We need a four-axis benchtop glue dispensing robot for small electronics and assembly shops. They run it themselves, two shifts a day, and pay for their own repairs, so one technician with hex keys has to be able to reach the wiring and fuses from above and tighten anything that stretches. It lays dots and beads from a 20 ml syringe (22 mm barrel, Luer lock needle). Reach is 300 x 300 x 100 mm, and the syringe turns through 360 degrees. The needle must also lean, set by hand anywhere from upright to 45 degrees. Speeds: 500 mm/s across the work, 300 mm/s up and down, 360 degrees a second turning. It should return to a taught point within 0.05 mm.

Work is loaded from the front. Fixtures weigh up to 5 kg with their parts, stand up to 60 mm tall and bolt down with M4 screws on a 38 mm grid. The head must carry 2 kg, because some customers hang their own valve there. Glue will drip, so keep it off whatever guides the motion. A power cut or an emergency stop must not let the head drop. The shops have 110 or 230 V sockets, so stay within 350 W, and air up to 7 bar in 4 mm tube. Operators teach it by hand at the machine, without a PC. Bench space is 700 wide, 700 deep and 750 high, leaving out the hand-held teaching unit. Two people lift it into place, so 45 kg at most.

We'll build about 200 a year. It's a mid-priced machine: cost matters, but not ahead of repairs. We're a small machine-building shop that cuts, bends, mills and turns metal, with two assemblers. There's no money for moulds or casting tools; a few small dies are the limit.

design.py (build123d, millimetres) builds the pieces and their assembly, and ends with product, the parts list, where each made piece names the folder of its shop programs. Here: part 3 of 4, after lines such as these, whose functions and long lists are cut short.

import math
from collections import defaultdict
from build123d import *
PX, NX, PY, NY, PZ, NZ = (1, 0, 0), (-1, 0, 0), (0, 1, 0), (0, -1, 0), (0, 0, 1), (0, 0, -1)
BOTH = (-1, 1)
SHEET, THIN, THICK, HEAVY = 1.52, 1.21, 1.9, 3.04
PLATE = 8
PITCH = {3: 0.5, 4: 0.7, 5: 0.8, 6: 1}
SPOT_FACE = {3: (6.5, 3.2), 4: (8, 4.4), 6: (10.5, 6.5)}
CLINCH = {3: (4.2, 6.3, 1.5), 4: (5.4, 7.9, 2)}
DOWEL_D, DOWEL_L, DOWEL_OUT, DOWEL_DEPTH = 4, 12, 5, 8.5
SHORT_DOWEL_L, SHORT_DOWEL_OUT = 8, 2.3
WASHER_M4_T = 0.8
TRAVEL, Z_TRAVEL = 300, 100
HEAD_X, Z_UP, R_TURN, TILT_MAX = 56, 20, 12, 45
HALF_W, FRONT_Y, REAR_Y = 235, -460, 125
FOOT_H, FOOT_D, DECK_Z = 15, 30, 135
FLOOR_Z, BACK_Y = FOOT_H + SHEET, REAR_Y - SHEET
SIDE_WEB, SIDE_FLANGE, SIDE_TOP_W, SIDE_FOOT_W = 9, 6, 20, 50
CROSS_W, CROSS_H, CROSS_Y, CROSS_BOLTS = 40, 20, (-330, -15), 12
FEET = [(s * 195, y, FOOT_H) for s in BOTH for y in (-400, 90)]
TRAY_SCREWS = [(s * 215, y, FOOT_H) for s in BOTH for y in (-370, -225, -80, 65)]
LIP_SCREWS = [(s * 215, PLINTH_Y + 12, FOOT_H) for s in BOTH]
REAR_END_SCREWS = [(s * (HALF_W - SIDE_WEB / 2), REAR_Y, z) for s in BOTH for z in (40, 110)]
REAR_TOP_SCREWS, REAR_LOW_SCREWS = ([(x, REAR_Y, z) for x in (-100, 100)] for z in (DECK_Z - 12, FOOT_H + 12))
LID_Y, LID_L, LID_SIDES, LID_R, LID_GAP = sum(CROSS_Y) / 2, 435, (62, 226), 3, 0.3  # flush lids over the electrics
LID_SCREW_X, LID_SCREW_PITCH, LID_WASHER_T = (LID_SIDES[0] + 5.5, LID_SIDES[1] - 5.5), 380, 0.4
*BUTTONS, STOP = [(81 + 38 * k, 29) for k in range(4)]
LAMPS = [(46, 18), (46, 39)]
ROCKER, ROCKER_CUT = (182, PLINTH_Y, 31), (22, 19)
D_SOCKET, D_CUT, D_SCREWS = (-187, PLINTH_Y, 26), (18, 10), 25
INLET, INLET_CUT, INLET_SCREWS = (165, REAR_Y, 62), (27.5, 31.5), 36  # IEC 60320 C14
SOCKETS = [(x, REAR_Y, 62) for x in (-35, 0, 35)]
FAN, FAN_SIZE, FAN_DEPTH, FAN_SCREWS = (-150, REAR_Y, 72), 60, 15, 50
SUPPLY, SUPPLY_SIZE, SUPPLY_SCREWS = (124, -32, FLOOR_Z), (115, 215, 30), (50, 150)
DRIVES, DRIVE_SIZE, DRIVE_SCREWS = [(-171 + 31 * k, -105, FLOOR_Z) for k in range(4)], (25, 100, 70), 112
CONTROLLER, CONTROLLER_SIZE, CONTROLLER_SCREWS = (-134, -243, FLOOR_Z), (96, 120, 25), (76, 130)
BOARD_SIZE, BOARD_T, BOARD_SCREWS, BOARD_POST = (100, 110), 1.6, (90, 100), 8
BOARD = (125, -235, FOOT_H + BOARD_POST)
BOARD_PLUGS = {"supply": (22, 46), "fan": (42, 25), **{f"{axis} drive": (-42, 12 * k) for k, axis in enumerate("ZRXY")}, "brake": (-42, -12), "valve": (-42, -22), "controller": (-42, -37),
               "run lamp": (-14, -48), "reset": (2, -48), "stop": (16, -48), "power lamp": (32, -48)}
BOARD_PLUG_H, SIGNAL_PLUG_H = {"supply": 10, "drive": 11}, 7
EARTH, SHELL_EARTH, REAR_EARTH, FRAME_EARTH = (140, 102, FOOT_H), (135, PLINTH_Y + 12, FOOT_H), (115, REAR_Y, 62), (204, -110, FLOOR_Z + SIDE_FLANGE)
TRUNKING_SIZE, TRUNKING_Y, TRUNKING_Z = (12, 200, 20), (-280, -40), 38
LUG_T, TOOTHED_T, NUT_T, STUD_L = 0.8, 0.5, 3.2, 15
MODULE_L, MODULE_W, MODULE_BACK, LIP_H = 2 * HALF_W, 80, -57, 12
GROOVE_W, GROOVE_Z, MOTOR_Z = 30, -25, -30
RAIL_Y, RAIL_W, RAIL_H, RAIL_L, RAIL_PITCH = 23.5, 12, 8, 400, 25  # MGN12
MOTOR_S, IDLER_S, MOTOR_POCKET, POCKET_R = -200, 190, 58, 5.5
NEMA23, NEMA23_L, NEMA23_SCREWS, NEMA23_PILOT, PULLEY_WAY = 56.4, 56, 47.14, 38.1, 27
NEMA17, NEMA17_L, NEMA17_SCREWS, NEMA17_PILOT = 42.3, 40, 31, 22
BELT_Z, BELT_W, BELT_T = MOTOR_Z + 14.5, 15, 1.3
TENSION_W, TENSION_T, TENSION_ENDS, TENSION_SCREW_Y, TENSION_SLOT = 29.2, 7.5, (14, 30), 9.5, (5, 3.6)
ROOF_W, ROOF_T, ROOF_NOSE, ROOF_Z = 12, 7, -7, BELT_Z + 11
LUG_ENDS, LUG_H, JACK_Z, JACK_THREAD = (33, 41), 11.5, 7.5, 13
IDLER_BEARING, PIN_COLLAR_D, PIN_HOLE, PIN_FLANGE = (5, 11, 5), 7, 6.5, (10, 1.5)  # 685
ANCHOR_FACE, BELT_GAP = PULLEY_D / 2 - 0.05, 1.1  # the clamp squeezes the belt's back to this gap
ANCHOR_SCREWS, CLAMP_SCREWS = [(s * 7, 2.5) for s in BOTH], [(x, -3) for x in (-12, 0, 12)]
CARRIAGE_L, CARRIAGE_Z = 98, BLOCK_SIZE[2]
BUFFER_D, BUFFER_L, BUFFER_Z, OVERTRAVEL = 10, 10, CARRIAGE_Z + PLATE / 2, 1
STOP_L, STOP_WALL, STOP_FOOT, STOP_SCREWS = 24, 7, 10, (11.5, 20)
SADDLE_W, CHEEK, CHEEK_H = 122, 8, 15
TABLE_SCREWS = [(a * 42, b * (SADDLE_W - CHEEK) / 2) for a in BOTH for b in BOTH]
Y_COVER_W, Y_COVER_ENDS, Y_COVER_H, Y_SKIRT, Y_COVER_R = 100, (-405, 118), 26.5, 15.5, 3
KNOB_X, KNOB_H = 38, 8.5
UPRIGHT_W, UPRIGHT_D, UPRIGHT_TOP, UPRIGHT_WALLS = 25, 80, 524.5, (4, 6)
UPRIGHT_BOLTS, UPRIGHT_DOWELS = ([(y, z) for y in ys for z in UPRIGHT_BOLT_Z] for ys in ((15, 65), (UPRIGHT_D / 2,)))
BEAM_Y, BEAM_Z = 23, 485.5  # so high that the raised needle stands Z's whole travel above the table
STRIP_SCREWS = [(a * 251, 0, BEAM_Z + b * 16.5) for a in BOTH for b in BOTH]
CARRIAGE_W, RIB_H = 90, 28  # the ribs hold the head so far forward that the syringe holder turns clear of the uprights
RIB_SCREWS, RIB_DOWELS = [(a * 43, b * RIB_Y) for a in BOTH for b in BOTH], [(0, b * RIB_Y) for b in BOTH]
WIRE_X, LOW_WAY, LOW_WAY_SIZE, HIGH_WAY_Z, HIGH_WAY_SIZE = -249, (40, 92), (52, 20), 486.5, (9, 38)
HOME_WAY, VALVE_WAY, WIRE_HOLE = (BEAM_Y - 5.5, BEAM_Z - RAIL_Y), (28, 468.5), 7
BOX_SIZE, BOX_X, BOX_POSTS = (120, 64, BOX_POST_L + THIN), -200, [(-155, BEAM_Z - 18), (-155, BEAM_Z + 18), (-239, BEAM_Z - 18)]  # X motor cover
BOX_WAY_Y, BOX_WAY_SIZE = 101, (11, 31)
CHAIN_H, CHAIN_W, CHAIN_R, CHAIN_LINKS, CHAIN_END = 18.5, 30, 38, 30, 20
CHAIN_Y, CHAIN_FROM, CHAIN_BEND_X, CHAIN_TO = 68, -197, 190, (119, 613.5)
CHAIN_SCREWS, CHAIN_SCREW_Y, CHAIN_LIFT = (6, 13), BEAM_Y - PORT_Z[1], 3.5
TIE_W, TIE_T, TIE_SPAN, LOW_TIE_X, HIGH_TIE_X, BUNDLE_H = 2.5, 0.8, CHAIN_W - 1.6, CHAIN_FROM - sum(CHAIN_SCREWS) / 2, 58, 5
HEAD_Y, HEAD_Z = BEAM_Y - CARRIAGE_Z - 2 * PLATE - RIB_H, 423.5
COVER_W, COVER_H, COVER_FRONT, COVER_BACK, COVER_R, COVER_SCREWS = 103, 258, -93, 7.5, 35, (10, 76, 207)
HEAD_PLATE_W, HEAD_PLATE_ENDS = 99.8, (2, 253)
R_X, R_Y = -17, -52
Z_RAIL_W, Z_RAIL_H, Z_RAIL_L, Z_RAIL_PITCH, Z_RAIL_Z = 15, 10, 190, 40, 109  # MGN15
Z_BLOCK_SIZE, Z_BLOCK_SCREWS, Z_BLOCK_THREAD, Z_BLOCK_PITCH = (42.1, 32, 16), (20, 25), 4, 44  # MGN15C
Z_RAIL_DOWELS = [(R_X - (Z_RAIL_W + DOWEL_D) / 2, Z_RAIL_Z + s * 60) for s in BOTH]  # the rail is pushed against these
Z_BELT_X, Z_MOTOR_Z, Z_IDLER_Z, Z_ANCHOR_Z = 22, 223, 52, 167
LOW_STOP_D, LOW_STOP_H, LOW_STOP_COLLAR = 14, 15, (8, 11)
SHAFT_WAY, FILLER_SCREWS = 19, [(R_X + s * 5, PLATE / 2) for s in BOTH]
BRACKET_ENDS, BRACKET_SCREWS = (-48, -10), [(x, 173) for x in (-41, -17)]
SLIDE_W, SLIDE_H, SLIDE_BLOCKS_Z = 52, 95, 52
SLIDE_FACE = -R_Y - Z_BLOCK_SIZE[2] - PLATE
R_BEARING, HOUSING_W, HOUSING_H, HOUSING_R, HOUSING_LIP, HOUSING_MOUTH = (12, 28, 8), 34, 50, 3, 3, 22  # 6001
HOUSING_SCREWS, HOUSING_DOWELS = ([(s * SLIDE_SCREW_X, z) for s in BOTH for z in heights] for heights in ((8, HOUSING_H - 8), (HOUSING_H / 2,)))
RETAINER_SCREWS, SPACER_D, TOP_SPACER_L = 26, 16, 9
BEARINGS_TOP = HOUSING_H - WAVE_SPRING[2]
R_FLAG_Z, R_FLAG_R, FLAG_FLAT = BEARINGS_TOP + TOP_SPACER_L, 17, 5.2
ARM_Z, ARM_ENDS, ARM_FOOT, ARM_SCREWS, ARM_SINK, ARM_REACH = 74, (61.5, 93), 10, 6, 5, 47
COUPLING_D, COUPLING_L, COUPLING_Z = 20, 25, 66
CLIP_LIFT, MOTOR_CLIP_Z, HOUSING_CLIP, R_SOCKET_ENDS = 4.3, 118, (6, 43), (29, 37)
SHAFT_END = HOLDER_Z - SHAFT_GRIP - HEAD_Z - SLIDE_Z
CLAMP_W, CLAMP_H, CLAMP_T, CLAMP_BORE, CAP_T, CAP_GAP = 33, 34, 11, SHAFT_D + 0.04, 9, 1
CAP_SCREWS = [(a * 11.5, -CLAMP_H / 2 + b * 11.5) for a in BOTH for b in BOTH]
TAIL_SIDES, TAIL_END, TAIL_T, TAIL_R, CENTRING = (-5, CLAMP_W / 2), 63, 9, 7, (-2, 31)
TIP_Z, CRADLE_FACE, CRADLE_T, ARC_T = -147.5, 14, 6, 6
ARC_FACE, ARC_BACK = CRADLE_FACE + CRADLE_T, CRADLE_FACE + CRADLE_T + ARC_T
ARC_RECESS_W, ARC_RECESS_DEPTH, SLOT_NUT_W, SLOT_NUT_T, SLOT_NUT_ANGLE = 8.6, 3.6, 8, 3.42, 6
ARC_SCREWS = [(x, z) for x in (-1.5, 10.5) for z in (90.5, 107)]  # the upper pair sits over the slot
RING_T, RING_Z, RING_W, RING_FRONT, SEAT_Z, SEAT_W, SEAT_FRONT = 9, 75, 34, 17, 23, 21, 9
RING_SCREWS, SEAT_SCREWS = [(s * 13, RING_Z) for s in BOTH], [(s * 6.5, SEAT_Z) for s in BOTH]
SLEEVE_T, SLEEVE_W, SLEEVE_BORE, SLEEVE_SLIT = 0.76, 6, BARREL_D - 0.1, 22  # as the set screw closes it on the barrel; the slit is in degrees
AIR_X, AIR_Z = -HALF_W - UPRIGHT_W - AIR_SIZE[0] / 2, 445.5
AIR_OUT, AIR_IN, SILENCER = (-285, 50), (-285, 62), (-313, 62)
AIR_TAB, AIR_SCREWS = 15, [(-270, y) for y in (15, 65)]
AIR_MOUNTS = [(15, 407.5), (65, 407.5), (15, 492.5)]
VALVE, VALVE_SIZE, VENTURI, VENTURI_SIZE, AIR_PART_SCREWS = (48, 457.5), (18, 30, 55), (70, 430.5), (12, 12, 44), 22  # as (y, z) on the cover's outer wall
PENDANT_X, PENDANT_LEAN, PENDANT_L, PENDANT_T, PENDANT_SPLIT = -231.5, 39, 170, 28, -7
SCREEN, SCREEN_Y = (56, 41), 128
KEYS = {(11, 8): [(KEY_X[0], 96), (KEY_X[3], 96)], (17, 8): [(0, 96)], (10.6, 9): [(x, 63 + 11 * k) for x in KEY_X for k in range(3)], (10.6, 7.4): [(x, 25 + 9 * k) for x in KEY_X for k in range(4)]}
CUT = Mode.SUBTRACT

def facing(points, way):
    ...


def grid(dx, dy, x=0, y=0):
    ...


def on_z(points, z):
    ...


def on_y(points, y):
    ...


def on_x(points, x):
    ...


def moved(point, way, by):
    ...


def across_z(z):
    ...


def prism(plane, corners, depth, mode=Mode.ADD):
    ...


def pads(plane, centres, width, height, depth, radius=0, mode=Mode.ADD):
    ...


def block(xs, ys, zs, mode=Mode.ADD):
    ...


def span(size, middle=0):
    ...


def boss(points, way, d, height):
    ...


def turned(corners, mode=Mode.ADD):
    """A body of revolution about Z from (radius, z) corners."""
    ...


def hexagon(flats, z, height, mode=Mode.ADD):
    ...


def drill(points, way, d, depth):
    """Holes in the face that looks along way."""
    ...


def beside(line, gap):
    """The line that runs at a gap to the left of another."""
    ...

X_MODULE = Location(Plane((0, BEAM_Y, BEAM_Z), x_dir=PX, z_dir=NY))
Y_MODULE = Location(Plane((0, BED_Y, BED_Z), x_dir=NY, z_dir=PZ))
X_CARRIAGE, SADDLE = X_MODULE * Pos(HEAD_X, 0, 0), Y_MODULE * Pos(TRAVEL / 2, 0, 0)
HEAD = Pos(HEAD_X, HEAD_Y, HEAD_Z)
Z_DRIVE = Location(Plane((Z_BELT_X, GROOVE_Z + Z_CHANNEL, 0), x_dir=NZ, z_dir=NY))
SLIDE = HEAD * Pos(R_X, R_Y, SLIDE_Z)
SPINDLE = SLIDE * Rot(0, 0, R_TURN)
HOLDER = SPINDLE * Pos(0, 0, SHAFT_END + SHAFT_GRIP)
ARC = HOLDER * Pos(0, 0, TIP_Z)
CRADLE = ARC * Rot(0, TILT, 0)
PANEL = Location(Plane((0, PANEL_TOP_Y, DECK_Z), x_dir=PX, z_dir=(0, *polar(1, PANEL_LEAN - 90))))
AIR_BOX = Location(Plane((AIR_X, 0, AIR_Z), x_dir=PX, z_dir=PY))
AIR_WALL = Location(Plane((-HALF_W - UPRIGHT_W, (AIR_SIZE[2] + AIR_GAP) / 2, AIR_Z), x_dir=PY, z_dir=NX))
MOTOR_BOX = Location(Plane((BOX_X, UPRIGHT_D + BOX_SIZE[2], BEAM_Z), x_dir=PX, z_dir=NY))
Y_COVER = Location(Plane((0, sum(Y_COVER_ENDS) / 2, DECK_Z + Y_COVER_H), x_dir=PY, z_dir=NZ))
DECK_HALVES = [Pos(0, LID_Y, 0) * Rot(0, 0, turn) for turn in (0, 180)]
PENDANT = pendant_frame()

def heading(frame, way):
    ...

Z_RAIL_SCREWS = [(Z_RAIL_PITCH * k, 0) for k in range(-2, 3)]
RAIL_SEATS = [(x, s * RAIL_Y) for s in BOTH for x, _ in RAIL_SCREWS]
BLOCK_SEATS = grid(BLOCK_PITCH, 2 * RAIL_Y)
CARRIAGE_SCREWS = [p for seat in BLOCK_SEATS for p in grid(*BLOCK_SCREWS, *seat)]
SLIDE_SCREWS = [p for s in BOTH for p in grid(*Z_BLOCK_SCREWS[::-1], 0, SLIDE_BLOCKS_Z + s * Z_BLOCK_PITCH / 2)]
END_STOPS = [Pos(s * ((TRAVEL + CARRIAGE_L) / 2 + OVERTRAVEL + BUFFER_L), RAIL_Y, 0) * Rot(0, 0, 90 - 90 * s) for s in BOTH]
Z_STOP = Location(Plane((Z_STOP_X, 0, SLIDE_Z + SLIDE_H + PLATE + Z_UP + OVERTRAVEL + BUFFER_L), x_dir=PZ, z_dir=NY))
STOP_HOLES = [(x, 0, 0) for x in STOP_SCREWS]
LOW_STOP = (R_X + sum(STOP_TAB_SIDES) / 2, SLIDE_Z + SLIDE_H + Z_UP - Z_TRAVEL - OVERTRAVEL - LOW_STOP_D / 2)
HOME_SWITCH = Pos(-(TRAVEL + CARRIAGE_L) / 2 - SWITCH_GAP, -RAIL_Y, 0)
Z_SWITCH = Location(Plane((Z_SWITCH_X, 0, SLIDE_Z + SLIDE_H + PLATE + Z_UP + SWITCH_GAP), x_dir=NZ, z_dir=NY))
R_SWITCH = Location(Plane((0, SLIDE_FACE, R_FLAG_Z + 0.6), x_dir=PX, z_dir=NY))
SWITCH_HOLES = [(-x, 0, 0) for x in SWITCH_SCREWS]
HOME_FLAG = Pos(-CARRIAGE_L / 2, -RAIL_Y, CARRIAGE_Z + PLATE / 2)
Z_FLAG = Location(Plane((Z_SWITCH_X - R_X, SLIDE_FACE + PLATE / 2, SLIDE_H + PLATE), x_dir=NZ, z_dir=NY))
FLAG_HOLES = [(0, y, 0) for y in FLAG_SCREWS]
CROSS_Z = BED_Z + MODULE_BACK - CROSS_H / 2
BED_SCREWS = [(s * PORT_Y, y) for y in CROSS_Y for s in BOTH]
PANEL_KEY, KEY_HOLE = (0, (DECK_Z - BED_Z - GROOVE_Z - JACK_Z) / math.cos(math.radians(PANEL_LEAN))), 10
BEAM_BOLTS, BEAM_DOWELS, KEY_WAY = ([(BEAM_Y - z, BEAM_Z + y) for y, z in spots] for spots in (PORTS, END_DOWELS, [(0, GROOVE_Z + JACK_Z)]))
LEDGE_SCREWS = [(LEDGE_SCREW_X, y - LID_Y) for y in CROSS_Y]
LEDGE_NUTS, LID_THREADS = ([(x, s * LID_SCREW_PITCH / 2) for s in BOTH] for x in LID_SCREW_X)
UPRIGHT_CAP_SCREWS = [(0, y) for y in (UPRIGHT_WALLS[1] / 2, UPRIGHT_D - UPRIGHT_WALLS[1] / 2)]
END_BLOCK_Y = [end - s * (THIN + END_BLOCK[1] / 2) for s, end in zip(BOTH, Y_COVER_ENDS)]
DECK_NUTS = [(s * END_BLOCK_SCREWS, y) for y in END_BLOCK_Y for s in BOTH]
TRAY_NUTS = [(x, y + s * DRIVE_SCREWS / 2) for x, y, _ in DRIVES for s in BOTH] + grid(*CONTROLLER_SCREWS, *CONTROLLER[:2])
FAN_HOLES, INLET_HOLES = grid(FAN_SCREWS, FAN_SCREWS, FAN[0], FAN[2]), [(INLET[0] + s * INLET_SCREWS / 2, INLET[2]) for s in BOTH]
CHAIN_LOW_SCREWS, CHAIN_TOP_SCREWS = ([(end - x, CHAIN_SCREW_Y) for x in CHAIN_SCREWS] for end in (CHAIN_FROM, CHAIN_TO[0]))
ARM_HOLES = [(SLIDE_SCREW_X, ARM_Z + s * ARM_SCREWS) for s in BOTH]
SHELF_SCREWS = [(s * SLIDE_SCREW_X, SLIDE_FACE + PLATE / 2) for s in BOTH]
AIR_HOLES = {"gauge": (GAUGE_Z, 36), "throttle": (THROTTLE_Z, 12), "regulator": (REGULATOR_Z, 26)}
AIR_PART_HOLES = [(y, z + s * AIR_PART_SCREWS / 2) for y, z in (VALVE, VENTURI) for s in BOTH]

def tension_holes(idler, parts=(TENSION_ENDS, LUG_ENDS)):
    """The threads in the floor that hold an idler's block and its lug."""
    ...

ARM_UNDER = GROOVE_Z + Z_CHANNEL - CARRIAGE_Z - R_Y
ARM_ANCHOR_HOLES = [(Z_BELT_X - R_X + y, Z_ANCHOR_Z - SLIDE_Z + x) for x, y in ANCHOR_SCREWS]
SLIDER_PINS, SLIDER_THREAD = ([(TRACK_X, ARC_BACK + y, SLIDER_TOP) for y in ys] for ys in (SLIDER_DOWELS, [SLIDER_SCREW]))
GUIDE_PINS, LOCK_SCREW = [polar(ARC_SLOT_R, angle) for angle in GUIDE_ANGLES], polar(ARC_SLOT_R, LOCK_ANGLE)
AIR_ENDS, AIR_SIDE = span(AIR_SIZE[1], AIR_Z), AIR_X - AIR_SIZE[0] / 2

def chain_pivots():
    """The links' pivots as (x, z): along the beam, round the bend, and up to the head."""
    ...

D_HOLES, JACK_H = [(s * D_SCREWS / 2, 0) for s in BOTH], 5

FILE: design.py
def make_pendant_keypad():
    under = PENDANT_T / 2 - 2
    with BuildPart() as mat:
        block(span(52), (19, 102), (under - 1.2, under))
        for (width, height), spots in KEYS.items():
            pads(across_z(under), spots, width, height, 3.4, 1.5)
    return mat.part


def make_pendant_display():
    under = PENDANT_T / 2 - 2
    with BuildPart() as display:
        block(span(69), span(50, SCREEN_Y), (under - 1.2, under))
    return display.part


def make_pendant_board():
    with BuildPart() as board:
        prism(across_z(PENDANT_T / 2 - 3.2), [(-27, 12), (27, 12), (27, 90), (40, 104), (40, 158), (-40, 158), (-40, 104), (-27, 90)], -BOARD_T)
        pads(across_z(PENDANT_T / 2 - 3.2 - BOARD_T), [(0, 120), (-10, 30)], 14, 14, -1.5)
    return board.part


# Bought: fasteners

HEADS = {"cap": {3: (5.5, 3, 2.5), 4: (7, 4, 3), 6: (10, 6, 5)}, "button": {3: (5.7, 1.65, 2), 4: (7.6, 2.2, 2.5)}, "sunk": {3: (6.72, 1.86, 2), 6: (13.44, 3.72, 4)}}


def screw(kind, size, length):
    (d, h, key), r, point = HEADS[kind][size], size / 2, 0.6 * PITCH[size]
    head = {"cap": [(r, 0), (d / 2, 0), (d / 2, 0.9 * h), (d / 2 - 0.1 * h, h), (0, h)], "button": [(r, 0), (d / 2, 0), (d / 2, 0.4 * h), (0.28 * d, h, h), (0, h)], "sunk": [(r, -h), (d / 2, 0), (0, 0)]}[kind]
    with BuildPart() as fastener:
        turned([(0, -length), (r - point, -length), (r, point - length), *head])
        hexagon(key, 0 if kind == "sunk" else h, -0.55 * h, CUT)
    return fastener.part


def set_screw(size, length):
    with BuildPart() as fastener:
        turned([(0, -length), (0.38 * size, -length), (size / 2, 0.12 * size - length), (size / 2, 0), (0, 0)])
        hexagon(size / 2, 0, -0.4 * length, CUT)
    return fastener.part


def nut(size, flats, height):
    with BuildPart() as fastener:
        hexagon(flats, 0, height)
        drill([(0, 0, height)], PZ, size, height)
    return fastener.part


def clinch_nut(size):
    shank, body, height = CLINCH[size]
    with BuildPart() as fastener:
        turned([(size / 2, -0.9), (shank / 2, -0.9), (shank / 2, 0), (body / 2, 0), (body / 2, height), (size / 2, height)])
    return fastener.part


def hex_post(size, flats, height, stud):
    with BuildPart() as fastener:
        hexagon(flats, 0, height)
        boss([(0, 0, 0)], NZ, size, stud)
        drill([(0, 0, height)], PZ, size, min(height - 1, 9))
    return fastener.part


def dowel(length):
    r = DOWEL_D / 2
    with BuildPart() as pin:
        turned([(0, 0), (r - 0.4, 0), (r, 0.4), (r, length - 0.4), (r - 0.4, length), (0, length)])
    return pin.part


# Order of assembly: each copy gets its place and its body at the step that fits it

PLACES, BODIES, JOINS, NAMED = defaultdict(list), defaultdict(list), [], {}


def place(piece, *spots, body="frame"):
    first = len(PLACES[piece]) + 1
    PLACES[piece] += spots
    names = [f"{piece}-{first + k}" for k in range(len(spots))]
    BODIES[body] += names
    return names


def put(names, frame=Location(), way=PZ, travel=60):
    return [{"put": names, "from": heading(frame, way), "travel": travel}]


def fit(piece, frame, way=PZ, travel=60, body="frame"):
    return put(place(piece, frame, body=body), frame, way, travel)


def fasten(piece, frame, points, way, body="frame", travel=35):
    """Screws, nuts and the like, each standing along way at its point."""
    return put(place(piece, *[frame * spot for spot in facing(points, way)], body=body), frame, way, travel)


def press(piece, host, frame, points, way, body="frame", come=None):
    names = place(piece, *[frame * spot for spot in facing(points, way)], body=body)
    JOINS.extend([name, host, "press"] for name in names)
    return put(names, frame, come or way, 25)


def group(name, steps, frame, way, travel):
    return [{"group": name, "steps": steps}, *put(["@" + name], frame, way, travel)]


def seated(points, way, size):
    """Where the heads lie in their counterbores."""
    return [moved(point, way, -SPOT_FACE[size][1]) for point in points]


def panel_part(pieces, frame, nut_piece, wall):
    """A part that goes in from outside, with its nut behind the wall."""
    return put([place(piece, frame)[0] for piece in pieces], frame) + put(place(nut_piece, frame * Pos(0, 0, -wall) * Rot(180, 0, 0)), frame, NZ, 36)


def earth_point(host, spot, way, onward=0):
    """The incoming earth has a nut of its own; the lugs of the onward wires lie under a second one."""
    steps, height = press("Earth stud", host, BENCH, [spot], way, come=tuple(-v for v in way)), SHEET
    for lugs in filter(None, (1, onward)):
        for piece, thickness in [*[("Earth lug", LUG_T)] * lugs, ("Toothed washer", TOOTHED_T), ("Nut M4", NUT_T)]:
            steps += fasten(piece, BENCH, [moved(spot, way, height)], way, travel=STUD_L)
            height += thickness
    return steps


def end_stop(name, frame, body):
    stop = fit("Stop block", frame, body=body) + fasten("Buffer", frame, [(0, 0, BUFFER_Z)], NX, body)
    return group(name, stop, frame, PZ, 40) + fasten("Cap screw M3x16", frame, [moved(hole, PZ, STOP_FOOT) for hole in STOP_HOLES], PZ, body)


def tie_leads(piece, host, spot, body):
    names = place(piece, Pos(spot), body=body)
    JOINS.append([*names, host, "tie"])
    return [{"put": names, "in_place": "tied"}]


def clip_lead(host, point, way):
    frame = SLIDE * Location(Plane(point, x_dir=PZ, z_dir=way))
    steps = fit("Lead clip", frame, PZ, 15, "slide")
    JOINS.append([*steps[0]["put"], host, "glue"])
    return steps


def home_switch(frame, body):
    return fit("Home switch", frame, body=body) + fasten("Cap screw M3x8", frame, [moved(hole, PZ, 3) for hole in SWITCH_HOLES], PZ, body)


def home_flag(frame, body):
    return fit("Home flag", frame, NY, 40, body) + fasten("Button screw M3x6", frame, [moved(hole, NX, THIN) for hole in FLAG_HOLES], NX, body)


def belt_drive(axis, frame, motor_s, idler_s, anchor_s, lead_turn, fixed, moving):
    """Motor, pulley, idler, tensioner, belt and anchor of one axis."""
    stepper, motor_screw, belt_piece = ("Brake stepper", "Cap screw M4x12", "Z belt") if axis == "Z" else ("Stepper", "Cap screw M4x10", "Belt")
    rotor_body, idler_body = f"{axis} rotor", f"{axis} idler"
    motor, wheel, floor, anchor = (frame * Pos(s, 0, z) for s, z in ((motor_s, MOTOR_Z), (motor_s, BELT_Z), (idler_s, GROOVE_Z), (anchor_s, 0)))
    pin, idler = (frame * Pos(idler_s, 0, z) * Rot(180, 0, 0) for z in (ROOF_Z, BELT_Z))
    motor_parts = place(stepper, motor * Rot(0, 0, lead_turn), body=fixed) + place(f"{stepper} rotor", motor, body=rotor_body)
    drive = put(motor_parts, frame) + fit("Pulley", wheel, body=rotor_body)
    drive += fasten("Set screw M3x3", wheel, [(6.5, 0, 0)], PX, rotor_body) + fasten("Set screw M3x3", wheel, [(0, 7.01, 0)], PY, rotor_body)
    steps = group(f"{axis} motor", drive, frame, NZ, 110) + fasten(motor_screw, motor, on_z(grid(NEMA23_SCREWS, NEMA23_SCREWS), -5), NZ, fixed, 65)

    roller = fit("Idler", idler, body=idler_body)
    rings = []
    for z in (-IDLER_BEARING[2], 0):
        rings.append(place("Idler bearing inner ring", idler * Pos(0, 0, z), body=fixed) + place("Idler bearing outer ring", idler * Pos(0, 0, z), body=idler_body))
        roller += put(rings[-1], idler, PZ, 30)
    slider, axle = place("Tension block", floor, body=fixed), place("Idler pin", pin, body=fixed)
    JOINS.extend([[*axle, *slider, "press"], *[[outer, roller[0]["put"][0], "press"] for _, outer in rings]])
    unit = put(slider, frame) + put(axle, idler) + group(f"{axis} roller", roller, idler, PZ, 30)
    unit += fasten("Washer M3", idler, [(0, 0, IDLER_BEARING[2])], PZ, fixed) + fasten("Button screw M3x6", idler, [(0, 0, IDLER_BEARING[2] + 0.5)], PZ, fixed)

    back, loop = ANCHOR_FACE + BELT_GAP + HEAVY, place(belt_piece, wheel, body=fixed)
    grip = fit("Belt anchor", anchor, body=moving) + fit("Belt clamp", anchor * Pos(0, back, 0) * Rot(90, 0, 0), NZ, 30, moving)
    unit += [{"put": loop, "in_place": "wound"}] + grip + fasten("Countersunk screw M3x10", anchor, on_y(CLAMP_SCREWS, back), PY, moving)
    steps += group(f"{axis} belt set", unit, frame, PZ, 60)
    steps += fasten("Cap screw M3x12", floor, on_z(tension_holes(0, [TENSION_ENDS]), TENSION_T), PZ, fixed, 50) + fit("Tension lug", floor * Pos(sum(LUG_ENDS) / 2, 0, 0), body=fixed)
    steps += fasten("Cap screw M3x16", floor, on_z(tension_holes(0, [LUG_ENDS]), LUG_H), PZ, fixed, 50) + fasten("Cap screw M3x20", floor, [(LUG_ENDS[1], 0, JACK_Z)], PX, fixed)
    NAMED[axis] = {"motor": motor_parts, "pulley": drive[1]["put"][0], "idler": roller[0]["put"][0], "anchor": grip[0]["put"][0], "belt": loop[0], "frame": frame, "wheel": wheel, "roller": idler, "on": fixed}
    return steps


def linear_module(axis, profile, frame, at, lead_turn, moving):
    steps = fit(profile, frame) + put(place("Rail", *[frame * Pos(0, s * RAIL_Y, 0) for s in BOTH]), frame)
    steps += fasten("Cap screw M3x8", frame, on_z(RAIL_SEATS, RAIL_H - 4.5), PZ) + belt_drive(axis, frame, MOTOR_S, IDLER_S, at, lead_turn, "frame", moving)
    steps += put(place("Ball block", *[frame * Pos(at + x, y, 0) for x, y in BLOCK_SEATS], body=moving), frame, PX, MODULE_L / 2 - at + 60)
    for end, stop in zip(("motor", "idler"), END_STOPS):
        steps += end_stop(f"{axis} stop at the {end}", frame * stop, "frame")
    return steps + home_switch(frame * HOME_SWITCH, "frame")


def carriage_screws(frame, body):
    top = CARRIAGE_Z + PLATE
    return fasten("Cap screw M3x8", frame, seated(on_z(CARRIAGE_SCREWS, top), PZ, 3), PZ, body) + fasten("Cap screw M4x10", frame, seated(on_z(ANCHOR_SCREWS, top), PZ, 4), PZ, body)


BENCH = Location()

def fit_base():
    web = HALF_W - SIDE_WEB
    steps = put(place("Cross member", *[Pos(0, y, CROSS_Z) for y in CROSS_Y]))
    for side, piece in zip(BOTH, ("Left side member", "Right side member")):
        out = (side, 0, 0)
        for k, y in enumerate(CROSS_Y):
            steps += press("Dowel", f"Cross member-{k + 1}", BENCH, [(side * (web - DOWEL_L + DOWEL_OUT), y, CROSS_Z)], out)
        steps += fit(piece, BENCH, out) + fasten("Countersunk screw M6x25", BENCH, [(side * HALF_W, y + s * CROSS_BOLTS, CROSS_Z) for y in CROSS_Y for s in BOTH], out)
        steps += press("Dowel", f"{piece}-1", BENCH, on_x(UPRIGHT_DOWELS, side * (HALF_W + DOWEL_OUT - DOWEL_L)), out)
    for k, y in enumerate(CROSS_Y):
        steps += press("Dowel", f"Cross member-{k + 1}", BENCH, [(0, y, CROSS_Z + CROSS_H / 2 + DOWEL_OUT - DOWEL_L)], PZ)
    for piece, rise in (("Earth lug", 0), ("Toothed washer", LUG_T), ("Button screw M4x6", LUG_T + TOOTHED_T)):
        steps += fasten(piece, BENCH, [moved(FRAME_EARTH, PZ, rise)], PZ)
    ducts = place("Mains trunking", *[Pos(web, y, TRUNKING_Z) for y in TRUNKING_Y])
    JOINS.extend([duct, "Right side member-1", "glue"] for duct in ducts)
    steps += put(ducts, BENCH, NX, 40)
    for k, half in enumerate(DECK_HALVES):
        ledge = fit("Deck ledge", half) + press("Clinch nut M3", f"Deck ledge-{k + 1}", half, on_z(LEDGE_NUTS, DECK_Z - 2 * SHEET), NZ)
        steps += group(f"ledge {k + 1}", ledge, BENCH, PZ, 40) + fasten("Button screw M4x8", half, on_z(LEDGE_SCREWS, CROSS_Z + CROSS_H / 2 + SHEET), PZ, travel=80)

    shell = fit("Base shell", BENCH) + press("Clinch nut M4", "Base shell-1", BENCH, on_z(DECK_NUTS, DECK_Z - SHEET), NZ)
    shell += press("Clinch nut M4", "Base shell-1", BENCH, [(x, BACK_Y - SHEET, z) for x, _, z in REAR_TOP_SCREWS], NY)
    shell += earth_point("Base shell-1", SHELL_EARTH, PZ)
    for pieces, (x, down), nut_piece in [*[(["Push button"], spot, "Panel nut M16") for spot in BUTTONS], (["Stop switch", "Stop mushroom"], STOP, "Panel nut M16"),
                                        (["Lamp holder", "Run lamp"], LAMPS[0], "Panel nut M6"), (["Lamp holder", "Power lamp"], LAMPS[1], "Panel nut M6")]:
        shell += panel_part(pieces, PANEL * Pos(x, -down, 0), nut_piece, SHEET)
    shell += fit("Key plug", PANEL * Pos(PANEL_KEY[0], -PANEL_KEY[1], 0), PZ, 10)
    rocker, socket = (Location(Plane(spot, x_dir=PX, z_dir=NY)) for spot in (ROCKER, D_SOCKET))
    shell += put(place("Rocker switch", rocker) + place("Rocker", rocker), rocker) + fit("D socket", socket, NZ, 30) + fasten("Jack screw", socket, on_z(D_HOLES, 0), PZ)
    JOINS.extend([["Rocker switch-1", "Base shell-1", "snap"], ["Run lamp-1", "Lamp holder-1", "press"], ["Power lamp-1", "Lamp holder-2", "press"]])
    steps += [{"group": "shell", "steps": shell}, {"put": ["@shell"], "path": [[0, -45, 0], [0, 0, DECK_Z]]}] + fasten("Button screw M4x8", BENCH, LIP_SCREWS, NZ)

    steps += group("Y module", linear_module("Y", "Y bed", Y_MODULE, TRAVEL / 2, 90, "table"), BENCH, PZ, 110)
    for piece, under in (("Washer M6", 0), ("Cap screw M6x30", 1.6)):
        steps += fasten(piece, BENCH, on_z(BED_SCREWS, CROSS_Z - CROSS_H / 2 - under), NZ, travel=70)

    tray = fit("Tray", BENCH) + press("Clinch nut M3", "Tray-1", BENCH, on_z(TRAY_NUTS, FOOT_H), NZ)
    tray += press("Clinch nut M4", "Tray-1", BENCH, [(x, BACK_Y - SHEET, z) for x, _, z in REAR_LOW_SCREWS], NY)
    posts = grid(*BOARD_SCREWS, *BOARD[:2])
    tray += press("Standoff", "Tray-1", BENCH, on_z(posts, FOOT_H), PZ, come=NZ) + earth_point("Tray-1", EARTH, PZ, onward=4)
    tray += fit("Power supply", Pos(SUPPLY)) + fasten("Button screw M4x6", BENCH, on_z(grid(*SUPPLY_SCREWS, *SUPPLY[:2]), FOOT_H), NZ)
    tray += put(place("Stepper drive", *[Pos(spot) for spot in DRIVES])) + fit("Motion controller", Pos(CONTROLLER))
    tray += fasten("Button screw M3x6", BENCH, on_z(TRAY_NUTS, FLOOR_Z + 3), PZ, travel=90)
    tray += fit("Interface board", Pos(BOARD)) + fasten("Button screw M3x6", BENCH, on_z(posts, BOARD[2] + BOARD_T), PZ)
    steps += group("tray", tray, BENCH, NZ, 100) + fasten("Button screw M4x8", BENCH, TRAY_SCREWS, NZ) + fasten("Foot", BENCH, FEET, NZ)
    return steps


def fit_rear():
    inlet, fan, *sockets = (Location(Plane(spot, x_dir=NX, z_dir=PY)) for spot in (INLET, FAN, *SOCKETS))
    rear = fit("Rear panel", BENCH) + fit("Mains inlet", inlet) + fasten("Button screw M3x8", BENCH, on_y(INLET_HOLES, REAR_Y + 3), PY) + fasten("Nut M3", BENCH, on_y(INLET_HOLES, BACK_Y), NY)
    rear += fit("Fan", fan * Pos(0, 0, -SHEET - FAN_DEPTH), NZ) + fit("Fan guard", fan)
    rear += fasten("Button screw M4x25", BENCH, on_y(FAN_HOLES, REAR_Y + 1.6), PY) + fasten("Nylon-insert nut M4", BENCH, on_y(FAN_HOLES, BACK_Y - FAN_DEPTH), NY)
    for frame in sockets:
        rear += panel_part(["Round socket"], frame, "Panel nut M16", SHEET)
    rear += earth_point("Rear panel-1", REAR_EARTH, NY)
    return group("rear", rear, BENCH, PY, 60) + fasten("Button screw M4x8", BENCH, REAR_END_SCREWS + REAR_TOP_SCREWS + REAR_LOW_SCREWS, PY)


def fit_lids():
    """They close the base once every lead is plugged in from above; toothed washers bite through their paint and earth them."""
    steps = []
    for half in DECK_HALVES:
        steps += [{"put": place("Deck lid", half * Pos(0, 0, DECK_Z - SHEET)), "path": [[0, 0, 8], [0, -LID_L - 80, 0]]}]
        for piece, rise in (("Toothed washer M3", 0), ("Button screw M3x8", LID_WASHER_T)):
            steps += fasten(piece, half, on_z(LEDGE_NUTS + LID_THREADS, DECK_Z + rise), PZ, travel=15)
    return steps


def fit_table():
    top = CARRIAGE_Z + PLATE + CHEEK_H
    steps = group("saddle", fit("Saddle", SADDLE, body="table") + home_flag(SADDLE * HOME_FLAG, "table"), BENCH, PZ, 40) + carriage_screws(SADDLE, "table")
    steps += put(place("End block", *[Pos(0, y, DECK_Z) for y in END_BLOCK_Y])) + fasten("Cap screw M4x16", BENCH, on_z(DECK_NUTS, DECK_Z + 12), PZ)
    steps += fit("Y cover", Y_COVER, NZ)
    for end, piece, way in zip(Y_COVER_ENDS, ("Knob", "Button screw M4x8"), (NY, PY)):
        steps += fasten(piece, BENCH, [(s * KNOB_X, end, DECK_Z + KNOB_H) for s in BOTH], way)
    return steps + fit("Table", SADDLE * Pos(0, 0, top), body="table") + fasten("Cap screw M4x10", SADDLE, seated(on_z(TABLE_SCREWS, top + PLATE), PZ, 4), PZ, "table")


def fit_bridge():
    seat, post_x = HALF_W + UPRIGHT_WALLS[0], HALF_W + UPRIGHT_W / 2
    left = fit("Left upright", Pos(-post_x, 0, 0)) + fit("Upper grommet", Location(Plane((WIRE_X, UPRIGHT_D, HIGH_WAY_Z), x_dir=PX, z_dir=PY)), PZ, 12)
    for spot, x, way in ((HOME_WAY, -HALF_W, PX), (VALVE_WAY, -HALF_W - UPRIGHT_W, NX)):
        left += fasten("Round grommet", BENCH, on_x([spot], x), way, travel=10)
    steps = group("left upright", left, BENCH, NX, 60) + fasten("Cap screw M6x12", BENCH, on_x(UPRIGHT_BOLTS, -seat), NX, travel=45)
    steps += fit("Lower grommet", Location(Plane((SIDE_WEB - HALF_W, *LOW_WAY), x_dir=PY, z_dir=PX)), PZ, 18)
    module = linear_module("X", "Beam", X_MODULE, HEAD_X, 0, "head")
    for side in BOTH:
        module += press("Dowel", "Beam-1", BENCH, on_x(BEAM_DOWELS, side * (HALF_W + DOWEL_OUT - DOWEL_L)), (side, 0, 0))
    steps += group("X module", module, BENCH, PX, 40) + fasten("Cap screw M6x16", BENCH, on_x(BEAM_BOLTS, -seat), NX, travel=45)
    steps += fit("Right upright", Pos(post_x, 0, 0), PX) + fasten("Cap screw M6x12", BENCH, on_x(UPRIGHT_BOLTS, seat), PX, travel=45)
    steps += fasten("Cap screw M6x16", BENCH, on_x(BEAM_BOLTS, seat), PX, travel=45)
    for side in BOTH:
        cap = Pos(side * post_x, 0, UPRIGHT_TOP)
        steps += fit("Upright cap", cap) + fasten("Button screw M3x6", cap, on_z(UPRIGHT_CAP_SCREWS, THIN), PZ)
    box = fit("Motor cover", MOTOR_BOX) + fit("Oblong grommet", Pos(WIRE_X, BOX_WAY_Y, BEAM_Z + BOX_SIZE[1] / 2), PZ, 10)
    steps += fasten("Hex post", BENCH, on_y(BOX_POSTS, UPRIGHT_D), PY) + group("motor cover", box, BENCH, PY, 60) + fasten("Button screw M4x8", BENCH, on_y(BOX_POSTS, UPRIGHT_D + BOX_SIZE[2]), PY)
    carriage = fit("X carriage", X_CARRIAGE, body="head") + home_flag(X_CARRIAGE * HOME_FLAG, "head")
    carriage += press("Dowel", "X carriage-1", X_CARRIAGE, on_z(RIB_DOWELS, CARRIAGE_Z + PLATE + RIB_H + DOWEL_OUT - DOWEL_L), PZ, "head")
    steps += group("carriage", carriage, BENCH, NY, 40) + carriage_screws(X_CARRIAGE, "head")
    return steps + fit("Front strip", Location(Plane((0, 0, BEAM_Z), x_dir=PX, z_dir=NY))) + fasten("Button screw M3x8", BENCH, [moved(p, NY, THICK) for p in STRIP_SCREWS], NY)


def fit_head():
    rail = HEAD * Location(Plane((R_X, 0, Z_RAIL_Z), x_dir=NZ, z_dir=NY))
    plate = fit("Head plate", HEAD, body="head") + press("Short dowel", "Head plate-1", HEAD, on_y(Z_RAIL_DOWELS, SHORT_DOWEL_L - SHORT_DOWEL_OUT), NY, "head")
    steps = group("head plate", plate, BENCH, NY, 60) + fasten("Cap screw M4x10", HEAD, seated([(x, 0, BEAM_Z - HEAD_Z + z) for x, z in RIB_SCREWS], NY, 4), NY, "head")
    filler = HEAD * Pos(0, 0, HEAD_PLATE_ENDS[0] - HEAVY)
    steps += fit("Slot filler", filler, NZ, 20, "head") + fasten("Countersunk screw M3x10", filler, on_z(FILLER_SCREWS, 0), NZ, "head")
    steps += fit("Z rail", rail, body="head") + fasten("Cap screw M3x10", rail, on_z(Z_RAIL_SCREWS, Z_RAIL_H - 4.5), PZ, "head")
    steps += put(place("Z ball block", *[rail * Pos(Z_UP - Z_TRAVEL / 2 + s * Z_BLOCK_PITCH / 2, 0, 0) for s in BOTH], body="slide"), rail, NX, 170)
    # The lower stop stands beside the ball blocks, under the slide's plate, and meets the motor shelf's tab
    low_stop = HEAD * facing(on_y([LOW_STOP], 0), NY)[0]
    steps += put(place("Low stop collar", low_stop, body="head") + place("Low stop sleeve", low_stop, body="head"), low_stop)
    steps += fasten("Cap screw M4x16", low_stop, [(0, 0, LOW_STOP_COLLAR[1])], PZ, "head") + end_stop("Z stop", HEAD * Z_STOP, "head") + home_switch(HEAD * Z_SWITCH, "head")
    steps += belt_drive("Z", HEAD * Z_DRIVE, -Z_MOTOR_Z, -Z_IDLER_Z, -Z_ANCHOR_Z, 90, "head", "slide")

    slide = fit("Z slide", SLIDE, body="slide") + press("Dowel", "Z slide-1", SLIDE, on_y(HOUSING_DOWELS, SLIDE_FACE + DOWEL_L - DOWEL_OUT), NY, "slide")
    steps += group("slide", slide, BENCH, NY, 60) + fasten("Cap screw M3x8", SLIDE, seated(on_y(SLIDE_SCREWS, SLIDE_FACE), NY, 3), NY, "slide") + home_switch(SLIDE * R_SWITCH, "slide")
    steps += fit("Belt arm", SLIDE, NY, body="slide") + fasten("Cap screw M3x20", SLIDE, on_y(ARM_HOLES, ARM_UNDER - PLATE + ARM_SINK), NY, "slide")
    steps += fasten("Cap screw M4x10", SLIDE, seated(on_y(ARM_ANCHOR_HOLES, ARM_UNDER - PLATE), NY, 4), NY, "slide")

    def bearing(z):
        rings = place("R bearing inner ring", SPINDLE * Pos(0, 0, z), body="spindle") + place("R bearing outer ring", SLIDE * Pos(0, 0, z), body="slide")
        JOINS.append([rings[0], "R shaft-1", "press"])
        return put(rings, travel=90)

    spindle = fit("R shaft", SPINDLE, body="spindle") + bearing(HOUSING_LIP)
    spindle += fit("Inner spacer", SPINDLE * Pos(0, 0, HOUSING_LIP + R_BEARING[2]), PZ, 80, "spindle") + bearing(BEARINGS_TOP - R_BEARING[2])
    unit = fit("R housing", SLIDE, body="slide") + group("spindle", spindle, BENCH, PZ, HOUSING_H - SHAFT_END + 5)
    unit += fit("Wave spring", SLIDE * Pos(0, 0, BEARINGS_TOP), body="slide") + fit("Bearing retainer", SLIDE * Pos(0, 0, HOUSING_H), body="slide")
    unit += fasten("Button screw M3x6", SLIDE, on_z(grid(RETAINER_SCREWS, RETAINER_SCREWS), HOUSING_H + SHEET), PZ, "slide")
    for piece, z in (("Top spacer", BEARINGS_TOP), ("R flag", R_FLAG_Z), ("Locknut", R_FLAG_Z + THIN), ("Coupling", COUPLING_Z)):
        unit += fit(piece, SPINDLE * Pos(0, 0, z), body="spindle")
    steps += group("R unit", unit, BENCH, NY, 70) + fasten("Cap screw M4x16", SLIDE, on_y(HOUSING_SCREWS, SLIDE_FACE - PLATE), NY, "slide", 60)

    face = Pos(0, 0, SLIDE_H + PLATE) * Rot(180, 0, 0)
    motor = fit("Motor shelf", SLIDE, body="slide") + put(place("R stepper", SLIDE * face, body="slide") + place("R stepper rotor", SPINDLE * face, body="spindle"))
    motor += fasten("Cap screw M3x8", SLIDE, on_z(grid(NEMA17_SCREWS, NEMA17_SCREWS), SLIDE_H + 4), NZ, "slide")
    JOINS.extend([["Coupling-1", "R shaft-1", "clamp"], ["Coupling-1", "R stepper rotor-1", "clamp"]])
    steps += [{"group": "R motor", "steps": motor}, {"put": ["@R motor"], "path": [[0, 0, 13.5], [0, -70, 0]]}]
    steps += fasten("Cap screw M4x10", SLIDE, seated(on_z(SHELF_SCREWS, SLIDE_H + PLATE), PZ, 4), PZ, "slide") + home_flag(SLIDE * Z_FLAG, "slide")
    steps += clip_lead("R stepper-1", (NEMA17 / 2, 0, MOTOR_CLIP_Z), PX) + clip_lead("R housing-1", (HOUSING_CLIP[0], -HOUSING_W / 2, HOUSING_CLIP[1]), NY)

    bracket = fit("Chain bracket", HEAD, body="head") + press("Clinch nut M3", "Chain bracket-1", BENCH, on_z(CHAIN_TOP_SCREWS, CHAIN_TO[1] - HEAVY), NZ, "head")
    steps += group("bracket", bracket, BENCH, PY, 90) + fasten("Button screw M4x8", HEAD, on_y(BRACKET_SCREWS, PLATE + HEAVY), PY, "head")
    steps += fit("Drag chain", Pos(0, CHAIN_Y, 0), PY) + fasten("Button screw M3x6", BENCH, on_z(CHAIN_LOW_SCREWS, BEAM_Z + MODULE_W / 2 + 1.5), PZ)
    steps += tie_leads("Lower cable tie", "Drag chain-1", (LOW_TIE_X, CHAIN_Y, BEAM_Z + MODULE_W / 2 + TIE_T), "frame")
    steps += tie_leads("Upper cable tie", "Chain bracket-1", (HIGH_TIE_X, CHAIN_Y, CHAIN_TO[1] - HEAVY), "head")
    cover = fit("Head cover", HEAD, body="head")
    for k, (x, way) in enumerate(((-COVER_W / 2, NX), (COVER_W / 2 - THIN, PX))):
        cover += fit("Head cover side", HEAD * Pos(x, 0, 0), way, 10, "head")
        JOINS.append([f"Head cover side-{k + 1}", "Head cover-1", "weld"])
    steps += fasten("Button screw M3x6", BENCH, on_z(CHAIN_TOP_SCREWS, CHAIN_TO[1] + 1.5), PZ, "head") + group("head cover", cover, BENCH, NY, 110)
    for s in BOTH:
        steps += fasten("Button screw M3x6", HEAD, [(s * COVER_W / 2, PLATE / 2, z) for z in COVER_SCREWS], (s, 0, 0), "head")
    return steps


def fit_air_box():
    """Everything that carries air is on the cover, and is piped on the bench."""
    (low, top), wall = AIR_ENDS, -HALF_W - UPRIGHT_W
    chassis = fit("Air box chassis", AIR_WALL) + press("Clinch nut M3", "Air box chassis-1", BENCH, on_z(AIR_SCREWS, top - 2 * THIN), NZ)
    chassis += press("Clinch nut M3", "Air box chassis-1", BENCH, on_z(AIR_SCREWS, low + 2 * THIN), PZ)
    steps = group("air chassis", chassis, BENCH, NX, 40) + fasten("Button screw M4x6", BENCH, on_x(AIR_MOUNTS, wall - THIN), NX)
    gauge, throttle, regulator = (Location(Plane((AIR_X, 0, z), x_dir=PX, z_dir=NY)) for z, _ in AIR_HOLES.values())
    cover = fit("Air box cover", AIR_BOX)
    cover += put(place("Gauge", gauge) + place("Gauge dial", gauge) + place("Gauge pointer", gauge * Rot(0, 0, 215)) + place("Gauge glass", gauge * Pos(0, 0, 3.5)), gauge)
    JOINS.extend([f"Gauge {part}-1", "Gauge-1", "press"] for part in ("dial", "pointer", "glass"))
    cover += put(place("Gauge nut", gauge * Pos(0, 0, -THIN) * Rot(180, 0, 0)), gauge, NZ, 45)
    cover += fit("Throttle", throttle, NZ) + fit("Throttle nut", throttle) + fit("Regulator", regulator, NZ) + fit("Regulator ring", regulator)
    for piece, (x, y), z, way in (("Bulkhead", AIR_OUT, top, PZ), ("Bulkhead", AIR_IN, low, NZ), ("Silencer", SILENCER, low, NZ)):
        frame = Location(Plane((x, y, z), x_dir=PY, z_dir=way))
        cover += fit(piece, frame) + put(place("Panel nut M12", frame * Pos(0, 0, -THIN) * Rot(180, 0, 0)), frame, NZ, 14)
    for piece, (y, z) in (("Solenoid valve", VALVE), ("Venturi", VENTURI)):
        cover += fit(piece, Pos(AIR_SIDE + THIN, y, z) * Rot(0, 0, 90), NY)
    cover += fasten("Button screw M3x6", BENCH, on_x(AIR_PART_HOLES, AIR_SIDE), NX)
    steps += group("air cover", cover, BENCH, NX, 80)
    return steps + fasten("Button screw M3x6", BENCH, on_z(AIR_SCREWS, top), PZ) + fasten("Button screw M3x6", BENCH, on_z(AIR_SCREWS, low), NZ)


def fit_holder():
    """The holder is built and loaded on the bench, and then clamped to the shaft."""
    slider = fit("Slider", ARC, body="slider") + press("Short dowel", "Slider-1", ARC, [moved(pin, PZ, SHORT_DOWEL_OUT - SHORT_DOWEL_L) for pin in SLIDER_PINS], PZ, "slider")
    slider += fit("Arc plate", ARC, NY, body="slider") + fasten("Countersunk screw M3x12", ARC, on_y(ARC_SCREWS, ARC_FACE), NY, "slider")
    holder = fit("Drop plate", HOLDER, body="spindle") + group("slider", slider, HOLDER, NZ, 20)
    for piece, rise in (("Washer M4", TAIL_T), ("Cap screw M4x16", TAIL_T + WASHER_M4_T)):
        holder += fasten(piece, ARC, [moved(*SLIDER_THREAD, PZ, rise)], PZ, "slider")

    cradle = fit("Cradle", CRADLE, body="cradle") + press("Short dowel", "Cradle-1", CRADLE, on_y(GUIDE_PINS, ARC_FACE + SHORT_DOWEL_OUT - SHORT_DOWEL_L), PY, "cradle")
    cradle += put(place("Barrel ring", CRADLE, body="cradle") + place("Barrel seat", CRADLE, body="cradle"), CRADLE, NY)
    cradle += fasten("Button screw M3x12", CRADLE, on_y(RING_SCREWS + SEAT_SCREWS, ARC_FACE), PY, "cradle")
    holder += group("cradle", cradle, CRADLE, NY, 30) + fit("Slot nut", CRADLE * Pos(0, ARC_BACK - ARC_RECESS_DEPTH + SLOT_NUT_T, 0) * Rot(90, 0, 0), NZ, 20, "cradle")
    for piece, rise in (("Washer M4", 0), ("Lock screw", WASHER_M4_T)):
        holder += fasten(piece, CRADLE, on_y([LOCK_SCREW], CRADLE_FACE - rise), NY, "cradle")
    holder += fit("Barrel sleeve", CRADLE * Pos(0, 0, RING_Z), PZ, 15, "cradle")
    holder += put([place(piece, CRADLE, body="cradle")[0] for piece in ("Syringe barrel", "Syringe piston", "Syringe cap", "Needle hub", "Needle")], CRADLE, PZ, RING_Z + RING_T)
    holder += fasten("Set screw M4x5", CRADLE, [(0, -SLEEVE_BORE / 2 - SLEEVE_T - 5, RING_Z)], NY, "cradle")
    JOINS.append(["Barrel sleeve-1", "Syringe barrel-1", "clamp"])
    steps = group("holder", holder, HOLDER, PY, 30) + fit("Clamp cap", HOLDER, NY, body="spindle")
    return steps + fasten("Cap screw M3x12", HOLDER, seated(on_y(CAP_SCREWS, -CAP_GAP - CAP_T), NY, 3), NY, "spindle")


BASE_PLUG, PENDANT_PLUG = Location(Plane(moved(D_SOCKET, NY, JACK_H), x_dir=PX, z_dir=NY)), PENDANT * Rot(90, 0, 0)


def fit_pendant():
    steps = fit("Pendant plug", BASE_PLUG)
    pendant = put([place(f"Pendant {part}", PENDANT)[0] for part in ("front", "back", "keypad", "display", "board")]) + fit("Pendant plug", PENDANT_PLUG)
    JOINS.append(["Pendant back-1", "Base shell-1", "rests"])
    return steps + group("pendant", pendant, PENDANT, PZ, 60)


ORDER = fit_base() + fit_table() + fit_bridge() + fit_head() + fit_air_box() + fit_holder() + fit_rear() + fit_lids() + fit_pendant()


def copies(piece, shape):
    return [spot * shape for spot in PLACES[piece]]


# Cables and tubes


def run(d, *corners, body="frame"):
    """Straight runs joined by bends of 3.2 diameters; a corner may name its body after its coordinates."""
    points, bodies = [Vector(*c[:3]) for c in corners], [c[3] if len(c) > 3 else body for c in corners]
    ways = [(b - a).normalized() for a, b in zip(points, points[1:])]
    through = [(bodies[0], points[0], ways[0])]
    for owner, point, come, go in zip(bodies[1:], points[1:], ways, ways[1:]):
        reach = 3.2 * d * math.tan(math.radians(come.get_angle(go)) / 2)
        through += [(owner, point - come * reach, come), (owner, point + go * reach, go)]
    return through + [(bodies[-1], points[-1], ways[-1])]


def swoop(start, end, *corners, body="frame"):
    """A free curve through points, which leaves along start and arrives along end."""
    points, bodies = [Vector(*c[:3]) for c in corners], [c[3] if len(c) > 3 else body for c in corners]
    ways = [Vector(start), *[((b - a).normalized() + (c - b).normalized()).normalized() for a, b, c in zip(points, points[1:], points[2:])], Vector(end)]
    return list(zip(bodies, points, ways))


def in_chain(y):
    """From the chain's first links to the head, against its outer cross bars."""
    line = [Vector(x, y, z) for x, z in beside(chain_pivots(), -CHAIN_LIFT)]
    return [("head" if k > CHAIN_LINKS - 7 else "frame", line[k], (line[k + 1] - line[k - 1]).normalized()) for k in (3, 10, 17, *range(19, CHAIN_LINKS - 1))]


def cable(d, colour, through):
    kept = [through[0], *[b for a, b in zip(through, through[1:]) if (a[1] - b[1]).length > 0.5]]
    return {"d": d, "finish": colour, "through": [[body, [round(v, 2) for v in point], [round(v, 3) for v in way]] for body, point, way in kept]}


def plug(name, rise):
    """Above one of the interface board's plugs, and the plug's mouth."""
    x, y = (a + b for a, b in zip(BOARD, BOARD_PLUGS[name]))
    return (x, y, rise), (x, y, BOARD[2] + BOARD_T + BOARD_PLUG_H.get(name.split()[-1], SIGNAL_PLUG_H))
